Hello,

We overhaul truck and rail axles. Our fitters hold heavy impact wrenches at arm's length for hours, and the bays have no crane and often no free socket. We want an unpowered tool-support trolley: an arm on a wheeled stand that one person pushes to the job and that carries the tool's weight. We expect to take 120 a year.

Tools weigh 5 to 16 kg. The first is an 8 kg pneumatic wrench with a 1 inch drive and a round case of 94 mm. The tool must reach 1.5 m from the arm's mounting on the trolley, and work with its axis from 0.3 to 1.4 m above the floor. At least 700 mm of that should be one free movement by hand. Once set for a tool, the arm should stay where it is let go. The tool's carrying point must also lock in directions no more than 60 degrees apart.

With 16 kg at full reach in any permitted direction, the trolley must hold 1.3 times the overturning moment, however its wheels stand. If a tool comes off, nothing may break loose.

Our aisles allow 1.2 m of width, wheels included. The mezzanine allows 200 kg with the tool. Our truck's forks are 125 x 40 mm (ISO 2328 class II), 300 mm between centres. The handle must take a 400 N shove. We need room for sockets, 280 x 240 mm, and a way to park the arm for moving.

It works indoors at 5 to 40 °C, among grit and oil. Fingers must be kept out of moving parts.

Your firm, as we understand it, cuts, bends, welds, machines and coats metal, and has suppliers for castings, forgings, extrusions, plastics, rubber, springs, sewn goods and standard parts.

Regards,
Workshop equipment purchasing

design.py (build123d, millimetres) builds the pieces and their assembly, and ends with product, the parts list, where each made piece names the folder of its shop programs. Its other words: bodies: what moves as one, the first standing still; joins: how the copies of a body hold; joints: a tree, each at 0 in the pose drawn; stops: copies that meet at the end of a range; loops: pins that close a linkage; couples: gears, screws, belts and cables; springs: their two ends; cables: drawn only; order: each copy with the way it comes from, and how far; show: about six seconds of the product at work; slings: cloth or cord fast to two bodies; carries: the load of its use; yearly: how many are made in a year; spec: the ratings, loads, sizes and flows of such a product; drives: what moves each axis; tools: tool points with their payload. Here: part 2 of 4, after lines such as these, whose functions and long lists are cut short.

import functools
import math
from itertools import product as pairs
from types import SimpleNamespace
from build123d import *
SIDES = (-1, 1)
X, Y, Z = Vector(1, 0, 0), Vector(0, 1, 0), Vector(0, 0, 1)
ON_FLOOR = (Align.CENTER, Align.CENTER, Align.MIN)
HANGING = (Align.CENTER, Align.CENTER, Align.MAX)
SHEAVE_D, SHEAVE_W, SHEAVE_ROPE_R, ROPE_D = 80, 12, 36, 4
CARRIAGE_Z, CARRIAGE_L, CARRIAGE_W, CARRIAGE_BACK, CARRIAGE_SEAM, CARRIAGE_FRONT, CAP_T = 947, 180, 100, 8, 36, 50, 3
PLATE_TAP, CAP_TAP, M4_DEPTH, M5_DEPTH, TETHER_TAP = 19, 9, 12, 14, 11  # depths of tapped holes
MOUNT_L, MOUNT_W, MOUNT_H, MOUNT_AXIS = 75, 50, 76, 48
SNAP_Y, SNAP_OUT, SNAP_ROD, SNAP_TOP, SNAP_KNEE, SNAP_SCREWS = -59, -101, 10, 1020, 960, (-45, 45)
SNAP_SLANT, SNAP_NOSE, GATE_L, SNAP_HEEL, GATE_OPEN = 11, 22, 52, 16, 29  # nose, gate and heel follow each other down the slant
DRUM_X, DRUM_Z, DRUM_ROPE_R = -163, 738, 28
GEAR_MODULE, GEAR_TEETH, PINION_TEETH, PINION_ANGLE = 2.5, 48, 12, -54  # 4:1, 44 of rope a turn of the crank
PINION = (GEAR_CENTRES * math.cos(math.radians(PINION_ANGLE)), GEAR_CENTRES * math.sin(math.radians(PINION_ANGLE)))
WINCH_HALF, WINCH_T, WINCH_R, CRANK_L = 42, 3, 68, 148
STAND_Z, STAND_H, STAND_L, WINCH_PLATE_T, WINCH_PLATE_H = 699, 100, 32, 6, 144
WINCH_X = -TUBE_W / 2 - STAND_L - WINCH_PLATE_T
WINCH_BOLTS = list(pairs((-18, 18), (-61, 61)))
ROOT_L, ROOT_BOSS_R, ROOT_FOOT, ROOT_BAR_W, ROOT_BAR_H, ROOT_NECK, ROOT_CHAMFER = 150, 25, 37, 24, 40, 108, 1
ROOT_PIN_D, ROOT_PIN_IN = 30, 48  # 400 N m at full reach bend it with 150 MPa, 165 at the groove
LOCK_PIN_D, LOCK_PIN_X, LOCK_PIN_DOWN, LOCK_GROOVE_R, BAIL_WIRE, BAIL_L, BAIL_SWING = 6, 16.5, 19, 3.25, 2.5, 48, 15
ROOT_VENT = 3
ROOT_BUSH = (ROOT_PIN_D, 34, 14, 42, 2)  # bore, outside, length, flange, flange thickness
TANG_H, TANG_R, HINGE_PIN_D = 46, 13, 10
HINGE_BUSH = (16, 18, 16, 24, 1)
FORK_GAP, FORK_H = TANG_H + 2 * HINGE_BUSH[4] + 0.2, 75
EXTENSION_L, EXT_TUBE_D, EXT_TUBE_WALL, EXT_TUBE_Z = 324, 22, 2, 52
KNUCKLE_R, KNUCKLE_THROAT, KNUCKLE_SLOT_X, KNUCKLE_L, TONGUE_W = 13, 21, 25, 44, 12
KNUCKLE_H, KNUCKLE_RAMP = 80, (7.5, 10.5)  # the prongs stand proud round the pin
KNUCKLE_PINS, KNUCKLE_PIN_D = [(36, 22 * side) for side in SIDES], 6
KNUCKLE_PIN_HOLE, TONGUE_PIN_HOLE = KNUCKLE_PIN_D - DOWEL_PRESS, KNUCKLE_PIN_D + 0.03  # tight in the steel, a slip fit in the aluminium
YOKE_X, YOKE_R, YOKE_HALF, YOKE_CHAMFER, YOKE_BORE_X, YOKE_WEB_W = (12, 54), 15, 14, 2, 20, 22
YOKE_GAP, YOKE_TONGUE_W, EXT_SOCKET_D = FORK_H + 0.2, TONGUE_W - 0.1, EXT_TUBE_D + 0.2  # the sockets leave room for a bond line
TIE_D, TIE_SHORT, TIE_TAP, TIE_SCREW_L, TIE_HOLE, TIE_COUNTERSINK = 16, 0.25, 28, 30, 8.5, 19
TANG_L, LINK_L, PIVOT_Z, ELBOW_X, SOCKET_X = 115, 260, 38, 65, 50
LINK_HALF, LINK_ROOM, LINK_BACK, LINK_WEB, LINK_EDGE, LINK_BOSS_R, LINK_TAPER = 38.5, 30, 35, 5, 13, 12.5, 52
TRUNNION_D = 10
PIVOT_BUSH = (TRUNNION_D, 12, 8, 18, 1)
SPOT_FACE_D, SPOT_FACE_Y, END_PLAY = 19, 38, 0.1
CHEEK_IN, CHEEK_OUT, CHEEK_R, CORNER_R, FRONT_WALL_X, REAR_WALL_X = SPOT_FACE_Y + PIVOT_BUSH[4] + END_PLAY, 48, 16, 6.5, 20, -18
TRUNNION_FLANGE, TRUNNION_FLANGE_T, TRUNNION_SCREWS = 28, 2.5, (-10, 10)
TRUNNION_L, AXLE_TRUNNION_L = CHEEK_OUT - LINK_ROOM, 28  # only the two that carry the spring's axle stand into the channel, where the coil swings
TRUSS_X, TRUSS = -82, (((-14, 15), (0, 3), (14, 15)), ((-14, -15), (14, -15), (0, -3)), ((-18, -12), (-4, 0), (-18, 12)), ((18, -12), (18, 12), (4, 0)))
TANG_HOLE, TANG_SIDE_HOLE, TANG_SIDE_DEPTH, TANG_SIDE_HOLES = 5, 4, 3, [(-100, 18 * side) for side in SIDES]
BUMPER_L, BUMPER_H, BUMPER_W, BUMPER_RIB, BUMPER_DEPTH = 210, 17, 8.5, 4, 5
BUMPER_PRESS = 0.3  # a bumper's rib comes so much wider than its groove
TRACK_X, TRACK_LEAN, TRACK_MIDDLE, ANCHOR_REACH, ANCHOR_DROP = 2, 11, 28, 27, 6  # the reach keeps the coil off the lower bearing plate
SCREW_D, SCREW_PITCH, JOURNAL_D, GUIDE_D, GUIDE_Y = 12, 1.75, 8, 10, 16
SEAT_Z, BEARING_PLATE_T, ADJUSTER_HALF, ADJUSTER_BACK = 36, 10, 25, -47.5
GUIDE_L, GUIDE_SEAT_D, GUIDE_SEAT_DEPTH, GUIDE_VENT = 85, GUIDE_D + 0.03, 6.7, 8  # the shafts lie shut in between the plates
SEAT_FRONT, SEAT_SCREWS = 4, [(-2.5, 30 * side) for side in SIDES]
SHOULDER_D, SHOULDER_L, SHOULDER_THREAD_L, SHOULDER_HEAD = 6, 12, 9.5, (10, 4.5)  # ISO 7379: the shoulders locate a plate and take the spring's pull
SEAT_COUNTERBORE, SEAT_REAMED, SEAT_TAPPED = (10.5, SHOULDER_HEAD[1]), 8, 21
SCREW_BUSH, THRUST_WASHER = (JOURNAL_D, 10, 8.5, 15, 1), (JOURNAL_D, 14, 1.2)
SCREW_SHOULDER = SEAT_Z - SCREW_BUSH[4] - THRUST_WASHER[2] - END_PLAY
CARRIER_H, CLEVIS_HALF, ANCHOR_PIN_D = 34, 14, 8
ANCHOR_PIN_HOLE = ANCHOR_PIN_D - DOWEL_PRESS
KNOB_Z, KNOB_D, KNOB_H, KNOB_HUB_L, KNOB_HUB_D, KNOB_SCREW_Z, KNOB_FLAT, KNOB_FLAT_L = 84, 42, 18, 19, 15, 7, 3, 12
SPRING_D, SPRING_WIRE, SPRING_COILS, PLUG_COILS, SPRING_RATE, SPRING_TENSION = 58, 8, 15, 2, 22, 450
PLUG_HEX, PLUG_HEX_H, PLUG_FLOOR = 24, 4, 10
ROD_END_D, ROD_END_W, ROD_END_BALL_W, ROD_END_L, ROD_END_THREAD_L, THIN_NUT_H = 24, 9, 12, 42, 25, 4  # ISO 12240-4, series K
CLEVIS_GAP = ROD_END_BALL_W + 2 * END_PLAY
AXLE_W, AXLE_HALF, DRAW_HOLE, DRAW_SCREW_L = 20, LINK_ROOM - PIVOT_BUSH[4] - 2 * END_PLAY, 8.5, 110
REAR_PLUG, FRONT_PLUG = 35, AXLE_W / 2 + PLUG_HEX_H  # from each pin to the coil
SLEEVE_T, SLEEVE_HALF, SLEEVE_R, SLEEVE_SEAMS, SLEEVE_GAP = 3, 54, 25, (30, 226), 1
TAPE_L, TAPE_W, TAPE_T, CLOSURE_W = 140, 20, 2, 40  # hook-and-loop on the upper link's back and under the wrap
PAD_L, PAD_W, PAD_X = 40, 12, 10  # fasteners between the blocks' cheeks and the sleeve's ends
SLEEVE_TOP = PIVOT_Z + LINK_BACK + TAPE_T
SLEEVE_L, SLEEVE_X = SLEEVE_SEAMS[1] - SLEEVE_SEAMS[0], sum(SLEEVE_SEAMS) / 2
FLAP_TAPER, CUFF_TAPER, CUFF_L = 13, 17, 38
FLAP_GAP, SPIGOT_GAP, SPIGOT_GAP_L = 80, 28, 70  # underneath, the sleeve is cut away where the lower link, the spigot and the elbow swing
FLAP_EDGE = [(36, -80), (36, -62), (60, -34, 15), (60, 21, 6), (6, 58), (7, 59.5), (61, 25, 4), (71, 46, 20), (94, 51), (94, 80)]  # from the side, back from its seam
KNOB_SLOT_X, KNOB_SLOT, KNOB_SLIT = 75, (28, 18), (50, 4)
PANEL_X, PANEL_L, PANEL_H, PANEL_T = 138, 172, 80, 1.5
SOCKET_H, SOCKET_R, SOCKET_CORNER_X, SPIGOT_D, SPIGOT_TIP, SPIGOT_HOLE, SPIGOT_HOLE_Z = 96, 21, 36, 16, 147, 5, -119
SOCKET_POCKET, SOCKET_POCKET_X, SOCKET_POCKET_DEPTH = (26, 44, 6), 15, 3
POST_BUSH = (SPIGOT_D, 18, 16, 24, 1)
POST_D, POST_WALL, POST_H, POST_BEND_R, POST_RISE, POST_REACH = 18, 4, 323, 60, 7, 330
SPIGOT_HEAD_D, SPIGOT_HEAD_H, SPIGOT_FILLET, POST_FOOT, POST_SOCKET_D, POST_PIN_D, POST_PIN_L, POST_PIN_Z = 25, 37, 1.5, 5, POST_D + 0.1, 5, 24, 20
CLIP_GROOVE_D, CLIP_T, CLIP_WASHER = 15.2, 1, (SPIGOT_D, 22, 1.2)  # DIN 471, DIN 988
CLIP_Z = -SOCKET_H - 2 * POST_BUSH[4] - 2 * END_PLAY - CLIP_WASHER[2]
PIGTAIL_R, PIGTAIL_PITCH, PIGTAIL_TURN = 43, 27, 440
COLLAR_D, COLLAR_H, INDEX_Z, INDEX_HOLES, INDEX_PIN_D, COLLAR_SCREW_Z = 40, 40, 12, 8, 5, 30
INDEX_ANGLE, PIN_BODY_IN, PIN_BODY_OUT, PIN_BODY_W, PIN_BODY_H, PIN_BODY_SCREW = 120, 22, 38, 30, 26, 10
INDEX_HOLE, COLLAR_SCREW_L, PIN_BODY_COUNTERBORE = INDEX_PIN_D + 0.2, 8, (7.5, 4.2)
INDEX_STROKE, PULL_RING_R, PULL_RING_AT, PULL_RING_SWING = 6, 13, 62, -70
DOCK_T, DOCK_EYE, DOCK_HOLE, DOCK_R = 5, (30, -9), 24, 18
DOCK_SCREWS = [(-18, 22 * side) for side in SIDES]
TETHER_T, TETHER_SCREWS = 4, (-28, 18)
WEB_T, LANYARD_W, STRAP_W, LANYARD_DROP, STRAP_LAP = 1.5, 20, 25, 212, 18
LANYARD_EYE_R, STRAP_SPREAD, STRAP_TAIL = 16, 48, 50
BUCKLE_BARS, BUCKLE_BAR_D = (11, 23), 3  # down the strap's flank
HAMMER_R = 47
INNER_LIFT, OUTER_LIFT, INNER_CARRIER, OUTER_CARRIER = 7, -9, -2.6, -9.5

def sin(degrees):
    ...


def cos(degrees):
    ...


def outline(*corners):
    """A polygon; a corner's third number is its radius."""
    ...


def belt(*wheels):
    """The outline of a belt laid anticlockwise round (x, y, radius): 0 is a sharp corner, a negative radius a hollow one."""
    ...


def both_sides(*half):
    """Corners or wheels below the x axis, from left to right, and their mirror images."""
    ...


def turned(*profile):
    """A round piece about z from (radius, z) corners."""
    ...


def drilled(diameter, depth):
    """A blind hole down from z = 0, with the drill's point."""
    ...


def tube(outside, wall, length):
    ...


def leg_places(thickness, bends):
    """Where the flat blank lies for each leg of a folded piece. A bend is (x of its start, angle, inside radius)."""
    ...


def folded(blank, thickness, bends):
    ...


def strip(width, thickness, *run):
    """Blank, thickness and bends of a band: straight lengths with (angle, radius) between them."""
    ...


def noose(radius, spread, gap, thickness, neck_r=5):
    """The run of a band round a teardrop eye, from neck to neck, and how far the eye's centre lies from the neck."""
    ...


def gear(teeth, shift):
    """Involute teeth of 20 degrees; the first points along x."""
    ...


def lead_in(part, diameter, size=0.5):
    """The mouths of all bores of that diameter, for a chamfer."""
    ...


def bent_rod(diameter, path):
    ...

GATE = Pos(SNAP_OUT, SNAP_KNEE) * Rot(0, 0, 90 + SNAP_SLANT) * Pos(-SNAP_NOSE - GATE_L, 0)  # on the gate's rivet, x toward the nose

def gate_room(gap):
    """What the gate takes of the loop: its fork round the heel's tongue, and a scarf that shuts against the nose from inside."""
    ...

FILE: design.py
def make_snap_hook():
    heel, nose = (GATE * Pos(-SNAP_HEEL, 0)).position, (GATE * Pos(GATE_L - SNAP_ROD, 0)).position
    foot_r = (SNAP_Y - heel.X) / (1 + cos(SNAP_SLANT))
    foot = (SNAP_Y, heel.Y + foot_r * sin(SNAP_SLANT))
    with BuildLine() as path:
        FilletPolyline(nose, (SNAP_OUT, SNAP_KNEE), (SNAP_OUT, SNAP_TOP), radius=80)
        TangentArc((SNAP_OUT, SNAP_TOP), (SNAP_Y, SNAP_TOP), tangent=(0, 1))
        Line((SNAP_Y, SNAP_TOP), foot)
        TangentArc(foot, heel, tangent=(0, -1))
        Line(heel, (GATE * Pos(SNAP_ROD / 2 - 1, 0)).position)
    with BuildPart() as part:
        add(bent_rod(SNAP_ROD, path.wire()))
        add(GATE * gate_room(0.2), mode=Mode.SUBTRACT)
        with Locations(*[(SNAP_Y, CARRIAGE_Z + z) for z in SNAP_SCREWS]):
            Hole(5 / 2)
    return part.part


def make_snap_gate():
    # The spring inside it holds it shut
    with BuildPart() as part:
        Cylinder(SNAP_ROD / 2, 3 * GATE_L, rotation=(0, 90, 0))
        add(gate_room(0), mode=Mode.INTERSECT)
    return part.part


SHACKLE_L, SHACKLE_R, THIMBLE_R = 22, 9.5, 7


def make_shackle():
    """Origin on the pin, which runs along x."""
    with BuildLine(Plane.XZ) as path:
        Line((-SHACKLE_R, 5), (-SHACKLE_R, SHACKLE_L))
        TangentArc((-SHACKLE_R, SHACKLE_L), (SHACKLE_R, SHACKLE_L), tangent=(0, 1))
        Line((SHACKLE_R, SHACKLE_L), (SHACKLE_R, 5))
    with BuildPart() as part:
        add(bent_rod(6, path.wire()))
        with Locations(*[(side * SHACKLE_R, 0) for side in SIDES]):
            Cylinder(8, 7, rotation=(0, 90, 0))
        Cylinder(4, 40, rotation=(0, 90, 0), mode=Mode.SUBTRACT)
    return part.part


def make_shackle_pin():
    with BuildPart() as part:
        Cylinder(4, 2 * SHACKLE_R + 7, rotation=(0, 90, 0))
        with Locations((SHACKLE_R + 5, 0)):
            Cylinder(6.5, 3, rotation=(0, 90, 0))
        with BuildSketch():
            with Locations((SHACKLE_R + 12, 0)):
                Circle(6.5)
                Circle(2, mode=Mode.SUBTRACT)
        extrude(amount=2, both=True)
    return part.part


ROPE_EYE_L = 62


def make_rope_eye():
    """Thimble and swaged ferrule; origin at the thimble's centre."""
    with BuildPart() as part:
        extrude(Plane.YZ * belt((0, 0, THIMBLE_R + 5), (0, 34, 4)), 3, both=True)
        fillet(part.edges().filter_by(Axis.X, reverse=True), 2.4)
        extrude(Plane.YZ * belt((0, 0, THIMBLE_R), (0, 22, 1)), 3, both=True, mode=Mode.SUBTRACT)
        add(turned((0, 32), (4.5, 32, 1.5), (4.5, ROPE_EYE_L - 5), (ROPE_D / 2, ROPE_EYE_L), (0, ROPE_EYE_L)))
    return part.part


# Brake winch, a bought unit: origin on the drum's axis, y up, z toward the crank. Gears, ratchet and pawl

WINCH_BASE = WINCH_X - DRUM_X
WINCH_LOW, WINCH_HIGH = (STAND_Z - DRUM_Z + side * (WINCH_PLATE_H / 2 - 2) for side in SIDES)
WINCH_IN = WINCH_HALF - WINCH_T
DRUM_AXLE_D, EMBOSS, EMBOSS_H = 10, ((0, 0, 16), (12, -74, 4)), 2
GUARD_R, GUARD_T, GUARD_BEND, GUARD_IN, GUARD_ARC = 70, 1.2, 2, (53, -21.5), (50, 225)
COVER_X, COVER_Y, COVER_H = (18, 76), (-95, -2), 20
COVER_SCREWS = list(pairs((COVER_X[0] + 7, COVER_X[1] - 1), (COVER_Y[0] - 5, COVER_Y[1] + 5)))
PAWL_PIVOT, RATCHET_R, RATCHET_Z = (PINION[0] + 18, PINION[1] + 42), 24, WINCH_HALF + 5
RATCHET_TEETH, RATCHET_DEPTH, PAWL_PLAY = 12, 4, 0.1
RATCHET_PITCH = 360 / RATCHET_TEETH


def make_winch_frame():
    with BuildPart() as part:
        extrude(belt((0, 0, WINCH_R), (22, WINCH_LOW + 10, 10), (WINCH_BASE, WINCH_LOW, 0), (WINCH_BASE, WINCH_HIGH, 0), (WINCH_BASE - 14, WINCH_HIGH + 12, -12)), WINCH_HALF, both=True)
        fillet(part.edges().filter_by(Axis.Y).group_by(Axis.X)[-1], 2 * WINCH_T)
        with Locations((WINCH_BASE - WINCH_T, 0)):
            Box(300, 300, 2 * WINCH_IN, align=(Align.MAX, Align.CENTER, Align.CENTER), mode=Mode.SUBTRACT)
        extrude(Plane.XY.offset(WINCH_HALF) * belt(*EMBOSS), EMBOSS_H, taper=45)
        with Locations(Plane.YZ.offset(WINCH_BASE)):
            with Locations(*[(STAND_Z - DRUM_Z + z, y) for y, z in WINCH_BOLTS]):
                Hole(9 / 2, WINCH_T)
        with Locations(PINION):
            Hole(6.1)
        with Locations(Plane.XY.offset(WINCH_HALF)):
            with Locations(*COVER_SCREWS):
                Hole(5 / 2, WINCH_T)
            with Locations(PAWL_PIVOT):
                Hole(7 / 2, WINCH_T)
        with Locations((WINCH_BASE - 12, WINCH_HIGH - 10)):
            Hole(4 / 2)
        Hole(DRUM_AXLE_D / 2)
    return part.part


def make_drum_axle():
    with BuildPart() as part:
        Cylinder(DRUM_AXLE_D / 2, 2 * (WINCH_HALF + EMBOSS_H))
        for face, height in ((WINCH_HALF + EMBOSS_H, 6), (-WINCH_HALF, -8)):
            with BuildSketch(Plane.XY.offset(face)):
                RegularPolygon(7, 6, major_radius=False)
            extrude(amount=height)
    return part.part


def make_gear_guard():
    """A pressed channel round the large gear."""
    (lip, front), back, inside = GUARD_IN, -WINCH_HALF - GUARD_T, GUARD_R - GUARD_T
    section = outline((WINCH_R - 4, back), (GUARD_R, back, GUARD_BEND), (GUARD_R, front, GUARD_BEND), (lip, front), (lip, front - GUARD_T),
                      (inside, front - GUARD_T, GUARD_BEND - GUARD_T), (inside, -WINCH_HALF, GUARD_BEND - GUARD_T), (WINCH_R - 4, -WINCH_HALF))
    with BuildPart() as part:
        revolve(Rot(0, 0, GUARD_ARC[0]) * (Plane.XZ * section), Axis.Z, GUARD_ARC[1] - GUARD_ARC[0])
    return part.part


def make_brake_cover():
    (x0, x1), (y0, y1) = COVER_X, COVER_Y
    with BuildPart() as part:
        for inset, mode in ((0, Mode.ADD), (1.2, Mode.SUBTRACT)):
            with BuildPart(mode=mode) as dome:
                with BuildSketch(Plane.XY.offset(WINCH_HALF)):
                    with Locations(((x0 + x1) / 2, (y0 + y1) / 2)):
                        RectangleRounded(x1 - x0 - 2 * inset, y1 - y0 - 2 * inset, 20 - inset)
                extrude(amount=COVER_H - inset)
                fillet(dome.edges().group_by(Axis.Z)[-1], 6 - inset)
            if not inset:
                extrude(Plane.XY.offset(WINCH_HALF) * outline((x0 - 1, y0 - 11, 6), (x1 + 5, y0 - 11, 6), (x1 + 5, y1 + 11, 6), (x0 - 1, y1 + 11, 6)), 1.2)
        with Locations(PINION):
            Hole(12.5)
        with Locations(*COVER_SCREWS):
            Hole(5.5 / 2)
    return part.part


def make_cover_screw():
    return turned((0, -4.2), (2.5, -4.2), (2.5, 0), (4.5, 0), (4.5, 3.2, 2.5), (0, 3.2))


def make_winch_drum():
    with BuildPart() as part:
        add(turned((5.1, 0.5 - WINCH_IN), (20, 0.5 - WINCH_IN), (20, -20), (52, -20), (52, -18), (20, -18), (20, 33), (52, 33), (52, 35), (20, 35), (20, WINCH_IN - 0.5), (5.1, WINCH_IN - 0.5)))
        extrude(Pos(0, 0, -34) * Rot(0, 0, PINION_ANGLE + 180 / GEAR_TEETH) * gear(GEAR_TEETH, -0.3), 8)
        Hole(5.1)
    return part.part


def make_wound_rope():
    return turned((20, -18), (DRUM_ROPE_R, -18), *((DRUM_ROPE_R + (k % 2), -17 + k * ROPE_D / 2) for k in range(1, 25)), (DRUM_ROPE_R, 33), (20, 33))


def make_pinion_shaft():
    """Origin on its own axis. The hub screws toward the flange and squeezes the brake stack."""
    with BuildPart() as part:
        add(turned((0, -WINCH_HALF - 4), (8, -WINCH_HALF - 4), (8, -WINCH_HALF - 0.3), (6, -WINCH_HALF - 0.3), (6, WINCH_HALF + 0.3), (19, WINCH_HALF + 0.3), (19, RATCHET_Z - 2), (8, RATCHET_Z - 2),
                   (8, RATCHET_Z + 7), (19, RATCHET_Z + 7), (19, RATCHET_Z + 10), (11, RATCHET_Z + 10), (11, 68), (5, 68), (5, 85), (0, 85)))
        extrude(Pos(0, 0, -36) * Rot(0, 0, PINION_ANGLE + 180) * gear(PINION_TEETH, 0.3), 12)
        with Locations((5, 0, 68), (-5, 0, 68)):
            Box(2, 10, 5, align=ON_FLOOR, mode=Mode.SUBTRACT)
    return part.part


def make_ratchet_wheel():
    with BuildPart() as part:
        extrude(outline(*((r * cos(RATCHET_PITCH * k), r * sin(RATCHET_PITCH * k)) for k in range(RATCHET_TEETH) for r in (RATCHET_R, RATCHET_R - RATCHET_DEPTH))), 5)
        Hole(8.1)
    return part.part


def make_pawl():
    """The load turns the ratchet anticlockwise, a tooth's steep face against the tip, and so draws the pawl in."""
    pivot = (PAWL_PIVOT[0] - PINION[0], PAWL_PIVOT[1] - PINION[1])
    tip = [Vector(r, PAWL_PLAY).rotate(Axis.Z, RATCHET_PITCH) for r in (RATCHET_R - RATCHET_DEPTH + PAWL_PLAY, RATCHET_R)]
    with BuildPart() as part:
        extrude(belt((*pivot, 6), *((corner.X, corner.Y, 0) for corner in tip)), 5)
        with Locations((*pivot, 6)):
            Cylinder(7 / 2, RATCHET_Z - WINCH_IN + 6, align=HANGING)
    return part.part


def crank_flat():
    blank, thickness, bends = strip(22, 5, 30, (30, 6), 26, (-30, 6), 108)
    with BuildSketch() as sketch:
        add(blank)
        fillet(sketch.vertices(), 8)
        add(Pos(12, 0) * (Circle(5, mode=Mode.PRIVATE) & Rectangle(10, 8, mode=Mode.PRIVATE)), mode=Mode.SUBTRACT)
    return sketch.sketch.face(), thickness, bends


GRIP_Z, GRIP_L = leg_places(5, crank_flat()[2])[-1].position.Z + 5, 92


def make_crank():
    with BuildPart() as part:
        with Locations((-12, 0)):
            add(folded(*crank_flat()))
        with Locations((CRANK_L, 0, GRIP_Z)):
            add(turned((0, 0), (5, 0), (5, GRIP_L - 2), (7, GRIP_L - 2), (7, GRIP_L), (0, GRIP_L)))
    return part.part


def make_grip():
    return turned((5, 0), (13, 0), (13, 5), (10.5, 9), (11.5, GRIP_L / 2), (10.5, GRIP_L - 9), (14, GRIP_L - 5), (14, GRIP_L), (7, GRIP_L), (7, GRIP_L - 2), (5, GRIP_L - 2))


# Root link and extension

def top_rim(part, z):
    """The outer edge of the flat and gently sloping faces from that height up."""
    edges = [edge for face in part.faces() if face.normal_at().Z > 0.9 and face.center().Z > z - 0.01 for edge in face.outer_wire().edges()]
    return Wire([edge for edge in edges if sum(edge.is_same(other) for other in edges) == 1])


def make_root_link():
    side, flank, neck, nose = ROOT_BAR_H / 2, ROOT_BAR_W / 2, ROOT_NECK, ROOT_L + TANG_R
    with BuildPart() as part:
        extrude(belt(*both_sides((0, 0, ROOT_BOSS_R), (50, -flank - 30, -30), (neck, -flank - 60, -60), (ROOT_L, 0, TANG_R))), ROOT_FOOT, both=True)
        profile = outline((-ROOT_BOSS_R - 1, -ROOT_FOOT), (26, -ROOT_FOOT, 8), (40, -side, 12), (neck, -side, 12), (neck + 8, -TANG_H / 2, 8), (nose + 1, -TANG_H / 2),
                          (nose + 1, TANG_H / 2), (neck + 8, TANG_H / 2, 8), (neck, side, 12), (-ROOT_BOSS_R - 1, side))
        extrude(Plane.XZ * profile, ROOT_BOSS_R + 1, both=True, mode=Mode.INTERSECT)
        chamfer(top_rim(part, side).edges(), ROOT_CHAMFER)
        with Locations((0, 0, -ROOT_FOOT)):
            Cylinder(ROOT_PIN_D / 2, ROOT_PIN_IN, align=ON_FLOOR, mode=Mode.SUBTRACT)
        Hole(ROOT_VENT / 2)
        with Locations((ROOT_L, 0)):
            Hole(HINGE_BUSH[1] / 2)
        chamfer(*lead_in(part, HINGE_BUSH[1]))
        chamfer(*lead_in(part, ROOT_PIN_D))
    return part.part


LOCK_GROOVE_Z, LOCK_GROOVE_FLOOR = -ROOT_BUSH[4] - LOCK_PIN_DOWN, LOCK_PIN_X - LOCK_GROOVE_R


def root_pin_profile():
    """z = 0 under the link. One diameter, ground to run below and to press above, up to the bore's floor."""
    run, press, tip = ROOT_PIN_D / 2 - 0.025, ROOT_PIN_D / 2 + 0.02, -MOUNT_H - 2 * ROOT_BUSH[4]
    return [(0, tip), (run - 1, tip), (run, tip + 1), (run, 1), (press, 1), (press, ROOT_PIN_IN - 2), (press - 0.7, ROOT_PIN_IN), (0, ROOT_PIN_IN)]


def make_root_pin():
    with BuildPart() as part:
        add(turned(*root_pin_profile()))
        with Locations((0, 0, LOCK_GROOVE_Z)):
            Torus(LOCK_PIN_X, LOCK_GROOVE_R, mode=Mode.SUBTRACT)
    return part.part


def hinge_sleeve_profile():
    """It stands on the pin from prong to prong. Its collar lies between the bushes, and keeps it in the tang when the pin is drawn."""
    bore, r, collar = HINGE_PIN_D / 2, HINGE_BUSH[0] / 2 - 0.02, HINGE_BUSH[1] / 2 - 0.2
    end, shoulder = 0.05 - FORK_GAP / 2, HINGE_BUSH[2] + 0.2 - TANG_H / 2
    return both_sides((bore, end + 0.5), (bore + 0.5, end), (r - 0.5, end), (r, end + 0.5), (r, shoulder), (collar, shoulder))


def make_hinge_sleeve():
    return turned(*hinge_sleeve_profile())


def make_knuckle():
    """Origin on the hinge pin; x toward the tubes."""
    with BuildPart() as part:
        extrude(belt(*both_sides((0, 0, KNUCKLE_R), (KNUCKLE_L, -KNUCKLE_R, 0))), KNUCKLE_H / 2, both=True)
        profile = outline(*both_sides((KNUCKLE_THROAT, -FORK_GAP / 2, 5.5), (-KNUCKLE_R - 1, -FORK_GAP / 2), (-KNUCKLE_R - 1, -KNUCKLE_H / 2),
                                      (KNUCKLE_RAMP[0], -KNUCKLE_H / 2), (KNUCKLE_RAMP[1], -FORK_H / 2, 5.5), (KNUCKLE_L, -FORK_H / 2, 5)))
        extrude(Plane.XZ * profile, KNUCKLE_R, both=True, mode=Mode.INTERSECT)
        with Locations((KNUCKLE_SLOT_X, 0)):
            Box(KNUCKLE_L, TONGUE_W, FORK_H, align=(Align.MIN, Align.CENTER, Align.CENTER), mode=Mode.SUBTRACT)
        Hole(HINGE_PIN_D / 2)
        with Locations(Plane.XZ.offset(KNUCKLE_R)):
            with Locations(*KNUCKLE_PINS):
                CounterSinkHole(KNUCKLE_PIN_HOLE / 2, KNUCKLE_PIN_HOLE / 2 + 0.5, counter_sink_angle=90)
    return part.part


def make_yoke():
    x0, x1 = YOKE_X
    inside = YOKE_GAP / 2
    with BuildPart() as part:
        with BuildSketch(Plane.YZ.offset(x0)):
            SlotCenterToCenter(2 * EXT_TUBE_Z, 2 * YOKE_R, rotation=90)
        extrude(amount=x1 - x0)
        chamfer(part.edges().group_by(Axis.X)[0], YOKE_CHAMFER)
        flats = outline(*both_sides((x0, YOKE_CHAMFER - YOKE_HALF), (x0 + YOKE_CHAMFER, -YOKE_HALF), (x1, -YOKE_HALF)))
        extrude(flats, EXT_TUBE_Z + YOKE_R + 1, both=True, mode=Mode.INTERSECT)
        gap = outline(*both_sides((x0, -inside - YOKE_CHAMFER), (x0 + YOKE_CHAMFER, -inside), (x1, -inside)))
        extrude(Plane.XZ * gap, YOKE_R, both=True, mode=Mode.SUBTRACT)
        for face, width in ((KNUCKLE_L + 0.1, YOKE_WEB_W), (KNUCKLE_SLOT_X + 4.5, YOKE_TONGUE_W)):
            web = outline(*both_sides((face, -inside, 4.5), (face - 6, -inside), (face - 6, -inside - 1), (x1, -inside - 1)))
            extrude(Plane.XZ * web, width / 2, both=True)
        with Locations(Plane.YZ.offset(x1)):
            with Locations(*[(0, side * EXT_TUBE_Z) for side in SIDES]):
                Hole(EXT_SOCKET_D / 2, x1 - YOKE_BORE_X)
        with Locations(*[Pos(x0, 0, side * EXT_TUBE_Z) * Rot(0, -90, 0) for side in SIDES]):
            CounterSinkHole(TIE_HOLE / 2, TIE_COUNTERSINK / 2, counter_sink_angle=90)
        chamfer(*lead_in(part, EXT_SOCKET_D))
        with Locations(Plane.XZ.offset(YOKE_TONGUE_W / 2)):
            with Locations(*KNUCKLE_PINS):
                CounterSinkHole(TONGUE_PIN_HOLE / 2, TONGUE_PIN_HOLE / 2 + 0.5, counter_sink_angle=90)
    return part.part


EXT_TUBE_L = EXTENSION_L - 2 * YOKE_BORE_X
TIE_L = EXT_TUBE_L - 2 * TIE_SHORT


def make_extension_tube():
    return tube(EXT_TUBE_D, EXT_TUBE_WALL, EXT_TUBE_L)


def make_tie_bar():
    with BuildPart() as part:
        Cylinder(TIE_D / 2, TIE_L, align=ON_FLOOR)
        with Locations(Pos(0, 0, TIE_L), Rot(180, 0, 0)):
            Hole(8 / 2, TIE_TAP)
    return part.part


# End blocks: origin midway between the two pivots

def end_block(plan, profile):
    """The solid common to a plan and a side profile, with the four trunnions' seats."""
    with BuildPart() as part:
        extrude(plan, PIVOT_Z + CHEEK_R + 1, both=True)
        extrude(Plane.XZ * profile, CHEEK_OUT + 1, both=True, mode=Mode.INTERSECT)
        for side in SIDES:
            with Locations(Plane.XZ.rotated((0, 0, 90 - 90 * side)).offset(CHEEK_OUT)):
                with Locations((0, PIVOT_Z), (0, -PIVOT_Z)):
                    CounterSinkHole(TRUNNION_D / 2, TRUNNION_D / 2 + 0.5, CHEEK_OUT - CHEEK_IN, 90)
                    with Locations(*[(x, 0) for x in TRUNNION_SCREWS]):
                        Hole(4 / 2, CHEEK_OUT - CHEEK_IN)
    return part.part


def nosed(nose_x, nose_r, *corners):
    """A plan that is the same on both sides and ends in a round nose."""
    with BuildSketch() as sketch:
        add(outline(*both_sides(*corners)))
        with Locations((nose_x, 0)):
            Circle(nose_r)
    return sketch.sketch


TRUSS_CENTRES = [(TRUSS_X + sum(x for x, z in corners) / 3, sum(z for x, z in corners) / 3) for corners in TRUSS]
TANG_SIDE_SEATS = [Pos(x, side * TANG_R, z) * Rot(-90 * side, 0, 0) for x, z in TANG_SIDE_HOLES for side in SIDES]


ADJUSTER = Pos(TRACK_X, 0, -PIVOT_Z) * Rot(0, -TRACK_LEAN, 0) * Pos(-ANCHOR_REACH, 0, TRACK_MIDDLE + ANCHOR_DROP)  # on the lead screw, between its seats
SEAT_HOLES = [ADJUSTER * Rot(turn, 0, 0) * Pos(x, y, SEAT_Z) for turn in (0, 180) for x, y in SEAT_SCREWS]


def on_adjuster(x, z):
    """A point of the adjuster in the rear block's side view."""
    point = (ADJUSTER * Pos(x, 0, z)).position
    return point.X, point.Z


def make_rear_block():
    plan = nosed(-TANG_L, TANG_R, (-TANG_L, -TANG_R), (-62, -TANG_R, 10), (-42, -37, 10), (-20, -CHEEK_OUT, 10), (CHEEK_R + 1, -CHEEK_OUT), (CHEEK_R + 1, -CHEEK_IN),
                 (REAR_WALL_X, -CHEEK_IN, CORNER_R), (REAR_WALL_X, -ADJUSTER_HALF, 2), (ADJUSTER_BACK, -ADJUSTER_HALF, CORNER_R))
    tail, hollow = -TANG_L - TANG_R - 1, SEAT_Z + CORNER_R
    run_out = (TANG_H / 2 + CORNER_R - on_adjuster(0, hollow)[1]) / sin(TRACK_LEAN)
    profile = belt((tail, -TANG_H / 2, 0), (-66, -TANG_H / 2 - 10, -10), (*on_adjuster(-12, 8 - SEAT_Z), 8), (*on_adjuster(SEAT_FRONT, -hollow), -CORNER_R), (0, -PIVOT_Z, CHEEK_R),
                   (0, PIVOT_Z, CHEEK_R), (*on_adjuster(16, hollow), -CORNER_R), (*on_adjuster(run_out, hollow), -CORNER_R), (tail, TANG_H / 2, 0))
    with BuildPart() as part:
        add(end_block(plan, profile))
        for corners in TRUSS:
            extrude(Plane.XZ * outline(*((TRUSS_X + x, z, 3.2) for x, z in corners)), CHEEK_OUT, both=True, mode=Mode.SUBTRACT)
        with Locations((-TANG_L, 0)):
            Hole(HINGE_BUSH[1] / 2)
        chamfer(*lead_in(part, HINGE_BUSH[1]))
        with Locations((TRUSS_X, 0, TANG_H / 2)):
            Hole(TANG_HOLE / 2, TANG_H / 4)
        with Locations(*TANG_SIDE_SEATS):
            add(drilled(TANG_SIDE_HOLE, TANG_SIDE_DEPTH), mode=Mode.SUBTRACT)
        with Locations(*SEAT_HOLES):
            add([drilled(SHOULDER_D, SEAT_REAMED), drilled(5, SEAT_TAPPED)], mode=Mode.SUBTRACT)
    return part.part


FRONT_CHEEKS = ((FRONT_WALL_X, -CHEEK_IN, CORNER_R), (-CHEEK_R - 1, -CHEEK_IN), (-CHEEK_R - 1, -CHEEK_OUT))


def make_elbow_block():
    nose, throat = 14, 38
    plan = nosed(ELBOW_X, nose, *FRONT_CHEEKS, (21, -CHEEK_OUT, 8), (30, -37, 8), (44, -nose, 10), (ELBOW_X, -nose))
    profile = belt(*both_sides((0, -PIVOT_Z, CHEEK_R), (46, -FORK_H / 2 - 14, -14), (ELBOW_X + nose + 1, -FORK_H / 2, 0), (ELBOW_X + nose + 1, -FORK_GAP / 2, 0), (throat + CORNER_R, CORNER_R - FORK_GAP / 2, -CORNER_R)))
    with BuildPart() as part:
        add(end_block(plan, profile))
        with Locations((ELBOW_X, 0)):
            Hole(HINGE_PIN_D / 2)
    return part.part


def elbow_pin_profile():
    """z = 0 under the head; an E-clip sits in the groove."""
    r, groove = HINGE_PIN_D / 2 - 0.02, -FORK_H - 0.2
    return [(0, groove - 4), (r - 0.7, groove - 4), (r, groove - 3.3), (r, groove - 1.05), (4, groove - 1.05), (4, groove), (r, groove), (r, 0), (11, 0), (11, 2), (10.5, 2.5), (0, 2.5)]


def make_elbow_pin():
    return turned(*elbow_pin_profile())


SOCKET_CORNER = (SOCKET_CORNER_X - SOCKET_X, -CHEEK_OUT)
FLANK_ANGLE = math.degrees(math.atan2(SOCKET_CORNER[1], SOCKET_CORNER[0]) + math.acos(SOCKET_R / math.hypot(*SOCKET_CORNER)))
TETHER_SEAT = Pos(SOCKET_X, 0) * Rot(0, 0, FLANK_ANGLE) * Pos(SOCKET_R, -22) * Plane.YZ.location
PIN_BODY_SEAT = Pos(SOCKET_X, 0, SOCKET_H / 2) * Rot(0, 0, INDEX_ANGLE)
PIN_BODY_SCREWS = [((PIN_BODY_IN + PIN_BODY_OUT) / 2, side * PIN_BODY_SCREW) for side in SIDES]


def make_socket_block():
    plan = nosed(SOCKET_X, SOCKET_R, *FRONT_CHEEKS, (SOCKET_CORNER_X, -CHEEK_OUT, 6), (SOCKET_X + SOCKET_R * cos(FLANK_ANGLE), SOCKET_R * sin(FLANK_ANGLE)))
    profile = belt(*both_sides((0, -PIVOT_Z, CHEEK_R), (19.5, -SOCKET_H / 2 - CORNER_R, -CORNER_R), (SOCKET_X + SOCKET_R + 1, -SOCKET_H / 2, 0)))
    with BuildPart() as part:
        add(end_block(plan, profile))
        for side in SIDES:
            with BuildSketch(Plane.XZ.offset(side * CHEEK_OUT)):
                with Locations((SOCKET_POCKET_X, 0)):
                    RectangleRounded(*SOCKET_POCKET)
            extrude(amount=-side * SOCKET_POCKET_DEPTH, mode=Mode.SUBTRACT)
        with Locations((SOCKET_X, 0)):
            Hole(POST_BUSH[1] / 2)
        chamfer(*lead_in(part, POST_BUSH[1]))
        with Locations(*[PIN_BODY_SEAT * Pos(*p) for p in PIN_BODY_SCREWS]):
            Hole(4 / 2, M4_DEPTH)
        with Locations(*[Pos(SOCKET_X + x, y, -SOCKET_H / 2) * Rot(180, 0, 0) for x, y in DOCK_SCREWS]):
            Hole(5 / 2, M5_DEPTH)
        with Locations(*[TETHER_SEAT * Pos(0, z) for z in TETHER_SCREWS]):
            Hole(5 / 2, TETHER_TAP)
    return part.part


# Links: origin on the rear pivot, the web at +z

def link_section():
    return [(-LINK_HALF, -LINK_EDGE, 1), (-LINK_ROOM, -LINK_EDGE, 1), (-LINK_ROOM, LINK_BACK - LINK_WEB, 18), (LINK_ROOM, LINK_BACK - LINK_WEB, 18),
            (LINK_ROOM, -LINK_EDGE, 1), (LINK_HALF, -LINK_EDGE, 1), (LINK_HALF, LINK_BACK, 25), (-LINK_HALF, LINK_BACK, 25)]


LINK_STOCK = LINK_BOSS_R + 2
LINK_POCKET, LINK_POCKET_DEPTH = (76, 14), 5
LINK_POCKETS = [(LINK_L / 2 + side * 58, 2) for side in SIDES]
BUMPERS = [(LINK_L / 2, side * (LINK_HALF + LINK_ROOM) / 2, -LINK_EDGE) for side in SIDES]

def make_upper_link():
    with BuildPart() as part:
        extrude(Plane.YZ.offset(-LINK_STOCK) * outline(*link_section()), LINK_L + 2 * LINK_STOCK)
        profile = belt((0, 0, LINK_BOSS_R), (36, -LINK_EDGE - 1, 0), (LINK_L - 36, -LINK_EDGE - 1, 0), (LINK_L, 0, LINK_BOSS_R), (LINK_L - LINK_TAPER, LINK_BACK + 1, 0), (LINK_TAPER, LINK_BACK + 1, 0))
        extrude(Plane.XZ * profile, LINK_HALF + 1, both=True, mode=Mode.INTERSECT)
        for side in SIDES:
            with BuildSketch(Plane.XZ.offset(side * LINK_HALF)):
                with Locations(*LINK_POCKETS):
                    SlotOverall(*LINK_POCKET)
            extrude(amount=-side * LINK_POCKET_DEPTH, mode=Mode.SUBTRACT)
        with Locations(*[Pos(x, side * LINK_HALF) * Rot(-90 * side, 0, 0) for x in (0, LINK_L) for side in SIDES]):
            CounterBoreHole(PIVOT_BUSH[1] / 2, SPOT_FACE_D / 2, LINK_HALF - SPOT_FACE_Y, LINK_HALF)
        mouths, size = lead_in(part, PIVOT_BUSH[1])
        chamfer([mouth for mouth in mouths if abs(mouth.center().Y) > LINK_ROOM + 1], size)
    return part.part


def make_lower_link():
    """The upper link, with a groove for a bumper in each edge."""
    with BuildPart() as part:
        add(make_upper_link())
        with BuildSketch(Plane.XY.offset(-LINK_EDGE)):
            with Locations(*[spot[:2] for spot in BUMPERS]):
                SlotCenterToCenter(BUMPER_L, BUMPER_RIB)
        extrude(amount=BUMPER_DEPTH, mode=Mode.SUBTRACT)
    return part.part


def make_bumper():
    rib, foot = (BUMPER_RIB + BUMPER_PRESS) / 2, BUMPER_W / 2
    with BuildPart() as part:
        half = [(rib, -BUMPER_DEPTH), (rib, 0), (foot, 0), (foot - 0.5, BUMPER_H, 1.5)]
        extrude(Plane.YZ * outline(*half, *((-y, *rest) for y, *rest in half[::-1])), BUMPER_L / 2, both=True)
    return part.part


def trunnion_profile(length):
    """z = 0 under the flange. One ground shank runs through the block's reamed cheek, the link's bush and, at the spring, the axle's."""
    r, flange = TRUNNION_D / 2 - 0.015, TRUNNION_FLANGE / 2
    return [(0, -length), (r - 0.7, -length), (r, 0.7 - length), (r, 0), (flange, 0), (flange, TRUNNION_FLANGE_T - 0.5), (flange - 0.5, TRUNNION_FLANGE_T), (0, TRUNNION_FLANGE_T)]


def flanged_pin(length):
    with BuildPart() as part:
        add(turned(*trunnion_profile(length)))
        with Locations(*[(x, 0) for x in TRUNNION_SCREWS]):
            Hole(4.5 / 2)
    return part.part


def make_trunnion():
    return flanged_pin(TRUNNION_L)


def make_axle_trunnion():
    return flanged_pin(AXLE_TRUNNION_L)


def make_spring_axle():
    """It swivels about y on the lower front trunnions; the draw screw passes along z."""
    with BuildPart() as part:
        Box(AXLE_W, 2 * AXLE_HALF, AXLE_W)
        with Locations(Plane.XZ):
            Hole(PIVOT_BUSH[1] / 2)
        chamfer(*lead_in(part, PIVOT_BUSH[1]))
        Hole(DRAW_HOLE / 2)
    return part.part


# Lift adjuster

def make_bearing_plate():
    (x, y), ear = SEAT_SCREWS[0], 7
    with BuildPart() as part:
        extrude(outline(*both_sides((x - ear, y - ear, 6), (SEAT_FRONT, y - ear, 4), (SEAT_FRONT, 1 - ADJUSTER_HALF, 4.5), (8, -GUIDE_Y - 3, 3))), BEARING_PLATE_T)
        Hole(SCREW_BUSH[1] / 2)
        with Locations(*[Pos(0, side * GUIDE_Y) * Rot(180, 0, 0) for side in SIDES]):
            CounterBoreHole(GUIDE_VENT / 2, GUIDE_SEAT_D / 2, GUIDE_SEAT_DEPTH)
        with Locations(*[(*p, BEARING_PLATE_T) for p in SEAT_SCREWS]):
            CounterBoreHole(SHOULDER_D / 2, SEAT_COUNTERBORE[0] / 2, SEAT_COUNTERBORE[1])
    return part.part


def lead_screw_profile():
    j, r, foot, top = JOURNAL_D / 2 - 0.025, SCREW_D / 2, -SEAT_Z - BEARING_PLATE_T + 1, KNOB_Z + 14
    return [(0, foot), (j - 0.5, foot), (j, foot + 0.5), (j, -SCREW_SHOULDER), (r - 0.8, -SCREW_SHOULDER), (r, 0.8 - SCREW_SHOULDER), (r, SCREW_SHOULDER - 0.8), (r - 0.8, SCREW_SHOULDER), (j, SCREW_SHOULDER), (j, top - 0.5), (j - 0.5, top), (0, top)]


def make_lead_screw():
    """The knob's set screw bears on the flat."""
    with BuildPart() as part:
        add(turned(*lead_screw_profile()))
        with Locations((KNOB_FLAT, 0, KNOB_Z + KNOB_SCREW_Z - 1)):
            Box(JOURNAL_D, JOURNAL_D, KNOB_FLAT_L, align=(Align.MIN, Align.CENTER, Align.CENTER), mode=Mode.SUBTRACT)
    return part.part


CLEVIS_R = CARRIER_H / 2 - ANCHOR_DROP


def make_carrier():
    half, nose = CARRIER_H / 2, ANCHOR_REACH + CLEVIS_R + 1
    with BuildPart() as part:
        extrude(outline(*both_sides((-9, 1 - ADJUSTER_HALF, 7), (9, 1 - ADJUSTER_HALF, 5), (9, -CLEVIS_HALF, 4.5), (nose, -CLEVIS_HALF), (nose, -CLEVIS_GAP / 2), (9, -CLEVIS_GAP / 2, 4.2))), half, both=True)
        extrude(Plane.XZ * belt((-10, -half, 0), (ANCHOR_REACH, -ANCHOR_DROP, CLEVIS_R), (15, half, 0), (-10, half, 0)), ADJUSTER_HALF, both=True, mode=Mode.INTERSECT)
        Hole(SCREW_D / 2)
        with Locations((0, GUIDE_Y), (0, -GUIDE_Y)):
            Hole(GUIDE_D / 2 + 0.025)
        with Locations(Plane.XZ):
            with Locations((ANCHOR_REACH, -ANCHOR_DROP)):
                Hole(ANCHOR_PIN_HOLE / 2)
    return part.part


def make_knob():
    with BuildPart() as part:
        with BuildSketch():
            Circle(KNOB_D / 2)
            with PolarLocations(KNOB_D / 2 + 4, 6):
                Circle(8, mode=Mode.SUBTRACT)
            fillet(vertices(), 4)
        extrude(amount=KNOB_H)
        fillet(part.edges().group_by(Axis.Z)[-1], 2.5)
        with Locations((0, 0, KNOB_H)):
            Hole(12, 0.6)
        Cylinder(KNOB_HUB_D / 2, KNOB_HUB_L, align=HANGING)
        with Locations((0, 0, 14)):
            Cylinder(JOURNAL_D / 2, 14 + KNOB_HUB_L, align=HANGING, mode=Mode.SUBTRACT)
        with Locations(Plane.YZ.offset(KNOB_D / 2)):
            with Locations((0, KNOB_SCREW_Z)):
                Hole(5 / 2, KNOB_D / 2)
    return part.part


# Extension springs without hooks, from a spring maker: a plug is screwed into each end. The rear one hangs on the carrier by a rod end,
# and a long screw draws the front one up to the axle

def spring_span(lift, carrier):
    """From the carrier's pin to the axle, forward and up."""
    x, z = on_adjuster(ANCHOR_REACH, carrier - ANCHOR_DROP)
    return LINK_L * cos(lift) - x, LINK_L * sin(lift) - PIVOT_Z - z


def spring_length(lift, carrier):
    return math.hypot(*spring_span(lift, carrier)) - REAR_PLUG - FRONT_PLUG


def make_inner_spring():
    return tube(SPRING_D, SPRING_WIRE, spring_length(INNER_LIFT, INNER_CARRIER))


def make_outer_spring():
    return tube(SPRING_D, SPRING_WIRE, spring_length(OUTER_LIFT, OUTER_CARRIER))


def make_spring_plug():
    # z = 0 at the coil's end. It is drawn to the root of the round thread in which the dead coils lie
    r, length = SPRING_D / 2 - SPRING_WIRE, PLUG_COILS * SPRING_WIRE
    with BuildPart() as part:
        add(turned((0, 0), (r, 0), (r, length - 2), (r - 2, length), (r - 5, length), (r - 5, PLUG_FLOOR), (0, PLUG_FLOOR)))
        with BuildSketch():
            RegularPolygon(PLUG_HEX / 2, 6, major_radius=False)
        extrude(amount=-PLUG_HEX_H)
        Hole(8 / 2)
    return part.part


def make_rod_end():
    """Origin in the ball, z along the shank."""
    with BuildPart() as part:
        Cylinder(ROD_END_D / 2, ROD_END_W, rotation=(90, 0, 0))
        Cylinder(8 / 2, ROD_END_L, align=ON_FLOOR)
        Sphere(ANCHOR_PIN_D)
        Box(ROD_END_D, ROD_END_BALL_W, 2 * ROD_END_L, mode=Mode.INTERSECT)
        with Locations(Plane.XZ):
            Hole(ANCHOR_PIN_D / 2 + 0.015)
    return part.part


# Sleeves

def sleeve_wrap_flat():
    """From the gap under the links, round them, and back to it."""
    corner, under, side = (90, SLEEVE_R), SLEEVE_HALF - SLEEVE_R - SLEEVE_GAP / 2, 2 * (SLEEVE_TOP - SLEEVE_R)
    blank, thickness, bends = strip(SLEEVE_L, SLEEVE_T, under, corner, side, corner, 2 * (SLEEVE_HALF - SLEEVE_R), corner, side, corner, under)
    with BuildSketch() as sketch:
        add(blank)
        with Locations(*[(x, -SLEEVE_L / 2) for x in (0, blank.bounding_box().max.X)]):
            RectangleRounded(SPIGOT_GAP - SLEEVE_GAP, 2 * SPIGOT_GAP_L, 6, mode=Mode.SUBTRACT)
    return sketch.sketch.face(), thickness, bends


def make_sleeve_wrap():
    return folded(*sleeve_wrap_flat())


def sleeve_skin(taper, edge, gap, slots=None):
    """The inside of a tapered end, x out from its seam; edge is its free edge, seen from the side."""
    length, slope = edge[-1][0] + 1, math.tan(math.radians(taper))
    with BuildPart() as form:
        extrude(Plane.XZ * outline(*both_sides((-10, -SLEEVE_TOP - 10 * slope), (length, length * slope - SLEEVE_TOP))), SLEEVE_HALF, both=True)
        fillet(form.edges().group_by(Axis.X)[1], SLEEVE_R)
    with BuildPart() as cloth:
        extrude(Plane.XZ * outline((0, edge[0][1]), *edge, (0, edge[-1][1])), SLEEVE_HALF + 1, both=True)
        Box(2 * length, gap, 2 * SLEEVE_TOP, align=HANGING, mode=Mode.SUBTRACT)
        if slots:
            extrude(slots, 2 * SLEEVE_TOP, mode=Mode.SUBTRACT)
    return Shell([face for side in form.faces().sort_by(Axis.X)[1:-1] if (kept := side & cloth.part) for face in kept.faces()])


def flap_skin():
    """The knob's hub stands in the slot, and the slit lets the flap over the knob."""
    with BuildSketch() as slots:
        with Locations((KNOB_SLOT_X, 0)):
            SlotOverall(*KNOB_SLOT)
            SlotOverall(*KNOB_SLIT, align=(Align.MAX, Align.CENTER))
    return sleeve_skin(FLAP_TAPER, FLAP_EDGE, FLAP_GAP, slots.sketch)


def cuff_skin():
    return sleeve_skin(CUFF_TAPER, [(CUFF_L, -SLEEVE_TOP - 1), (CUFF_L, SLEEVE_TOP + 1)], SPIGOT_GAP)


def padded(skin):
    with BuildPart() as part:
        add(Solid.thicken(skin, SLEEVE_T))
    return part.part


def make_sleeve_flap():
    return padded(flap_skin())


def make_sleeve_cuff():
    return padded(cuff_skin())


def patch(length, width, thickness):
    with BuildPart() as part:
        with BuildSketch():
            RectangleRounded(length, width, 3)
        extrude(amount=thickness)
    return part.part


def make_sleeve_panel():
    return patch(PANEL_L, PANEL_H, PANEL_T)


def make_sleeve_tape():
    return patch(TAPE_L, TAPE_W, TAPE_T)


def make_sleeve_pad():
    return patch(PAD_W, PAD_L, SLEEVE_HALF - CHEEK_OUT)


def make_sleeve_closure():
    return patch(SLEEVE_L - SPIGOT_GAP_L, CLOSURE_W, TAPE_T)


# Hook post: origin on top of the socket's bush, x toward the loop

PIGTAIL_LEAN = math.degrees(math.atan2(PIGTAIL_PITCH, 2 * math.pi * PIGTAIL_R))
POST_END = Pos(0, 0, POST_H) * Rot(0, -POST_RISE, 0) * Pos(POST_REACH, 0)
PIGTAIL = POST_END * Pos(0, 0, -PIGTAIL_R) * Plane((0, 0, 0), x_dir=(0, 0, 1), z_dir=(0, -1, 0)).location
POST_PIN = Pos(0, 0, POST_PIN_Z) * Rot(90, 0, 0)  # on the neutral axis


def make_hook_post():
    with BuildLine() as path:
        FilletPolyline((0, 0, POST_FOOT), (0, 0, POST_H), POST_END.position, radius=POST_BEND_R)
    coil = PIGTAIL * Edge.make_helix(PIGTAIL_PITCH, PIGTAIL_PITCH * PIGTAIL_TURN / 360, PIGTAIL_R, lefthand=True)
    with BuildPart() as part:
        for run, square_to in ((path.wire(), Z), (coil, path.wire() % 1)):
            with BuildSketch(Plane(run @ 0, z_dir=square_to)):
                Circle(POST_D / 2)
                Circle(POST_D / 2 - POST_WALL, mode=Mode.SUBTRACT)
            sweep(path=run, is_frenet=run is coil)
        with Locations(POST_PIN):
            Cylinder(POST_PIN_D / 2, POST_PIN_L, mode=Mode.SUBTRACT)
    return part.part


def spigot_profile():
    """Its head stands on the bush, and is bored for the post."""
    r, head, bore, top = SPIGOT_D / 2 - 0.025, SPIGOT_HEAD_D / 2 - 0.025, POST_SOCKET_D / 2, SPIGOT_HEAD_H
    low, high, groove = CLIP_Z - CLIP_T - 0.1, CLIP_Z, CLIP_GROOVE_D / 2
    return [(0, -SPIGOT_TIP), (r, -SPIGOT_TIP, 6), (r, low), (groove, low), (groove, high), (r, high), (r, 0, SPIGOT_FILLET), (head, 0),
            (head, top - 0.5), (head - 0.5, top), (bore + 0.5, top), (bore, top - 0.5), (bore, POST_FOOT), (0, POST_FOOT)]


def make_spigot():
    with BuildPart() as part:
        add(turned(*spigot_profile()))
        with Locations(POST_PIN):
            Hole(POST_PIN_D / 2)
        with Locations(Plane.YZ):
            with Locations((0, SPIGOT_HOLE_Z)):
                Hole(SPIGOT_HOLE / 2)
    return part.part


COLLAR_SCREW_ANGLES = (-45, 45)


def collar_profile():
    """It sits on the spigot's head, and covers the post's pin."""
    bore, neck, r = SPIGOT_HEAD_D / 2, POST_SOCKET_D / 2, COLLAR_D / 2
    return [(bore + 0.5, 0), (r - 0.5, 0), (r, 0.5), (r, COLLAR_H - 1), (r - 1, COLLAR_H), (neck + 0.5, COLLAR_H), (neck, COLLAR_H - 0.5), (neck, SPIGOT_HEAD_H), (bore, SPIGOT_HEAD_H), (bore, 0.5)]


def make_index_collar():
    with BuildPart() as part:
        add(turned(*collar_profile()))
        with Locations(*[Rot(0, 0, 360 * k / INDEX_HOLES) * Pos(COLLAR_D / 2, 0, INDEX_Z) * Rot(0, 90, 0) for k in range(INDEX_HOLES)]):
            Hole(INDEX_HOLE / 2, COLLAR_D / 4)
        with Locations(*[Rot(0, 0, angle) * Pos(COLLAR_D / 2, 0, COLLAR_SCREW_Z) * Rot(0, 90, 0) for angle in COLLAR_SCREW_ANGLES]):
            Hole(6 / 2, COLLAR_D / 4)
    return part.part


PLUNGER_Z = POST_BUSH[4] + INDEX_Z


def make_pin_body():
    """x out from the post's axis."""
    with BuildPart() as part:
        extrude(outline(*both_sides((PIN_BODY_IN, -PIN_BODY_W / 2, 2), (PIN_BODY_OUT, -PIN_BODY_W / 2, 4))), PIN_BODY_H)
        with Locations(*[(*p, PIN_BODY_H) for p in PIN_BODY_SCREWS]):
            CounterBoreHole(4.5 / 2, PIN_BODY_COUNTERBORE[0] / 2, PIN_BODY_COUNTERBORE[1])
        with Locations(Plane.YZ):
            with Locations((0, PLUNGER_Z)):
                Hole(10 / 2)
    return part.part


def make_plunger_body():
    """z out from the post's axis."""
    with BuildPart() as part:
        add(turned((0, PIN_BODY_IN), (5, PIN_BODY_IN), (5, PIN_BODY_OUT), (6, PIN_BODY_OUT), (6, PULL_RING_AT - 7), (5, PULL_RING_AT - 6), (0, PULL_RING_AT - 6)))
        with BuildSketch(Plane.XY.offset(PIN_BODY_OUT)):
            RegularPolygon(6.5, 6, major_radius=False)
        extrude(amount=6)
        Cylinder(INDEX_PIN_D / 2 + 0.02, PULL_RING_AT, align=ON_FLOOR, mode=Mode.SUBTRACT)
    return part.part


def make_plunger_pin():
    r, tip = INDEX_PIN_D / 2, COLLAR_D / 2 - INDEX_STROKE + 1
    with BuildPart() as part:
        add(turned((0, tip), (r - 0.5, tip), (r, tip + 0.5), (r, PULL_RING_AT - 6), (4, PULL_RING_AT - 6), (4, PULL_RING_AT + 4, 1.5), (0, PULL_RING_AT + 4)))
        with Locations(Plane.YZ):
            with Locations((0, PULL_RING_AT)):
                Hole(1.7)
    return part.part


def make_pull_ring():
    with BuildPart() as part:
        Torus(PULL_RING_R, 1)
    return part.part


TAB_NOOSE, TAB_NECK = noose(3.5, 15, 0.1, 1)
TAB_L = 52


def pull_tab_flat():
    return strip(12, 1, TAB_L, *TAB_NOOSE, 16)


def make_pull_tab():
    return folded(*pull_tab_flat())


def make_dock_ring():
    """Origin on the post's axis."""
    with BuildPart() as part:
        with BuildSketch():
            add(belt((*DOCK_SCREWS[0], 8), (*DOCK_EYE, DOCK_R), (*DOCK_SCREWS[1], 8)))
            Circle(POST_BUSH[3] / 2 + 1, mode=Mode.SUBTRACT)
            with Locations(DOCK_EYE):
                Circle(DOCK_HOLE / 2, mode=Mode.SUBTRACT)
            with Locations(*DOCK_SCREWS):
                Circle(5.5 / 2, mode=Mode.SUBTRACT)
        extrude(amount=DOCK_T)
    return part.part


def make_tether_plate():
    with BuildPart() as part:
        with BuildSketch():
            add(belt((-14, -40, 5), (14, -40, 5), (0, 52, 26)))
            add(outline((-17, 48, 3), (17, 48, 3), (17, 70, 16), (-17, 70, 16)), mode=Mode.SUBTRACT)
            with Locations(*[(0, z) for z in TETHER_SCREWS]):
                Circle(5.5 / 2, mode=Mode.SUBTRACT)
        extrude(amount=TETHER_T)
    return part.part


# Sling: flat webbing without twists

EYE_NOOSE, EYE_NECK = noose(LANYARD_EYE_R, 16, 0.1, WEB_T)
STRAP_NOOSE, STRAP_NECK = noose(HAMMER_R, STRAP_SPREAD, WEB_T, WEB_T)
LANYARD_L = LANYARD_DROP - LANYARD_EYE_R - EYE_NECK


def lanyard_flat():
    return strip(LANYARD_W, WEB_T, LANYARD_L, *EYE_NOOSE, 30)


def make_lanyard():
    return folded(*lanyard_flat())


def daisy_flat():
    """Two spare loops, tacked to the lanyard at both ends and between."""
    def hump(height, length):
        return (90, 2), height, (-90, 4), length, (-90, 4), height, (90, 2)
    return strip(LANYARD_W, WEB_T, 8, *hump(8, 14), 8, *hump(6, 44), 8)


def make_daisy_loops():
    return folded(*daisy_flat())


def tool_strap_flat():
    """From the lanyard round the tool, and back over the buckle's lower bar as a free tail that cinches it."""
    neck, flank, wrap, _, _ = STRAP_NOOSE
    rise, doubled = flank - BUCKLE_BARS[1], WEB_T + BUCKLE_BAR_D
    return strip(STRAP_W, WEB_T, STRAP_LAP, neck, flank, wrap, rise, (-180, BUCKLE_BAR_D / 2), rise, (-STRAP_TAIL, HAMMER_R + doubled), 5)


def make_tool_strap():
    return folded(*tool_strap_flat())


def buckle_strap_flat():
    """A short loop round the buckle's upper bar; both its ends are bar-tacked to the lanyard."""
    (angle, radius), doubled = STRAP_NOOSE[0], WEB_T + BUCKLE_BAR_D
    longer = (doubled * cos(STRAP_SPREAD) - WEB_T) / sin(STRAP_SPREAD)
    shorter = longer * cos(STRAP_SPREAD) + doubled * sin(STRAP_SPREAD)
    return strip(STRAP_W, WEB_T, STRAP_LAP, (angle, radius), BUCKLE_BARS[0], (-180, BUCKLE_BAR_D / 2), BUCKLE_BARS[0] + longer, (-angle, radius), STRAP_LAP - shorter)


def make_buckle_strap():
    return folded(*buckle_strap_flat())


def make_buckle():
    first, last = BUCKLE_BARS
    cam = -BUCKLE_BAR_D - WEB_T
    with BuildPart() as part:
        extrude(Plane.XZ * outline((first - 4, WEB_T, 2), (first - 4, cam - 4, 4), (last + 7, cam - 4, 4), (last + 7, WEB_T, 2)), STRAP_W / 2 + 3, both=True)
        extrude(Plane.XZ * outline((0, 5), (0, cam - 0.5), (last - 3, cam - 0.5), (last - 2, cam), (last + 4, cam), (last + 8, cam - 2), (last + 8, 5)), STRAP_W / 2 + 0.5, both=True, mode=Mode.SUBTRACT)
        with Locations(*[(x, 0, -BUCKLE_BAR_D / 2) for x in BUCKLE_BARS]):
            Cylinder(BUCKLE_BAR_D / 2, STRAP_W + 2, rotation=(90, 0, 0))
        with Locations(*[(x + 1.5, 0, cam - 4) for x in BUCKLE_BARS]):
            Box(2, STRAP_W, 2, mode=Mode.SUBTRACT)
    return part.part


# Impact wrench, the load: z along the anvil, x down, origin under the strap. Solid, without its mechanism

WRENCH_RING, WRENCH_GRIP, WRENCH_COVER = (-35, -16), -186, -112


def wrench_flange(size, z):
    with BuildSketch(Plane.XY.offset(z)) as sketch:
        RectangleRounded(size, size, 24)
    return sketch.sketch


@functools.cache
def make_impact_wrench():
    with BuildPart() as part:
        add(turned((0, WRENCH_COVER - 15), (44, WRENCH_COVER - 15, 8), (48, WRENCH_COVER), (50, WRENCH_RING[0]), (0, WRENCH_RING[0])))
        extrude(wrench_flange(100, WRENCH_RING[0] - 7), WRENCH_RING[1] - WRENCH_RING[0] + 7)
        extrude(wrench_flange(96, WRENCH_COVER - 9), 8.5)
        extrude(wrench_flange(96, WRENCH_COVER), 12)
        with BuildPart() as handle:
            with BuildSketch(Plane.XZ):
                add(outline((-58, WRENCH_RING[0] - 7), (-63, WRENCH_COVER, 30), (-60, WRENCH_GRIP - 12, 16), (0, WRENCH_GRIP - 18, 80), (70, WRENCH_GRIP - 14), (70, WRENCH_COVER - 10), (60, WRENCH_RING[0] - 7)))
                add(outline((-42, WRENCH_COVER - 16, 14), (-46, WRENCH_GRIP + 10, 10), (0, WRENCH_GRIP + 14, 40), (40, WRENCH_GRIP + 13, 10), (40, WRENCH_COVER - 16, 12)), mode=Mode.SUBTRACT)
            extrude(amount=15, both=True)
            fillet(handle.edges().filter_by(Axis.Y, reverse=True).filter_by(lambda e: e.center().Z < WRENCH_RING[0] - 8), 6.5)
        with Locations(Pos(0, 0, WRENCH_GRIP) * Rot(0, 90, 0)):
            add(turned((0, 40), (12, 40), (22, 66, 20), (22, 102, 3), (0, 102)))
        with Locations((68, 0, WRENCH_COVER - 2)):
            Box(10, 40, 22)
        for z, pitch in ((WRENCH_RING[0] - 7, 78), (WRENCH_COVER - 9, 72)):
            with BuildSketch(Plane.XY.offset(z)):
                with GridLocations(pitch, pitch, 2, 2):
                    RegularPolygon(6.5, 6)
            extrude(amount=-9)
    return part.part


def make_wrench_hammer_case():
    """With the steel hammers and anvil inside, it is the heavier half."""
    with BuildPart() as part:
        add(turned((0, WRENCH_RING[1]), (HAMMER_R, WRENCH_RING[1]), (HAMMER_R, 20), (43, 66, 10), (29, 70, 3), (28, 91, 5), (16, 91), (15, 98), (0, 98)))
        with Locations((0, 0, 98)):
            Box(25.4, 25.4, 26, align=ON_FLOOR)  # 1 inch square drive
        with Locations(Plane.XZ):
            with Locations((0, 114)):
                Hole(2.5)
    return part.part


def make_wrench_trigger():
    with BuildPart() as part:
        extrude(Plane.XZ * outline((-38, WRENCH_GRIP + 6), (-12, WRENCH_GRIP + 6), (-14, WRENCH_GRIP + 28, 2), (-24, WRENCH_GRIP + 21, 10), (-38, WRENCH_GRIP + 24, 2)), 6, both=True)
        add(make_impact_wrench(), mode=Mode.SUBTRACT)
    return part.part
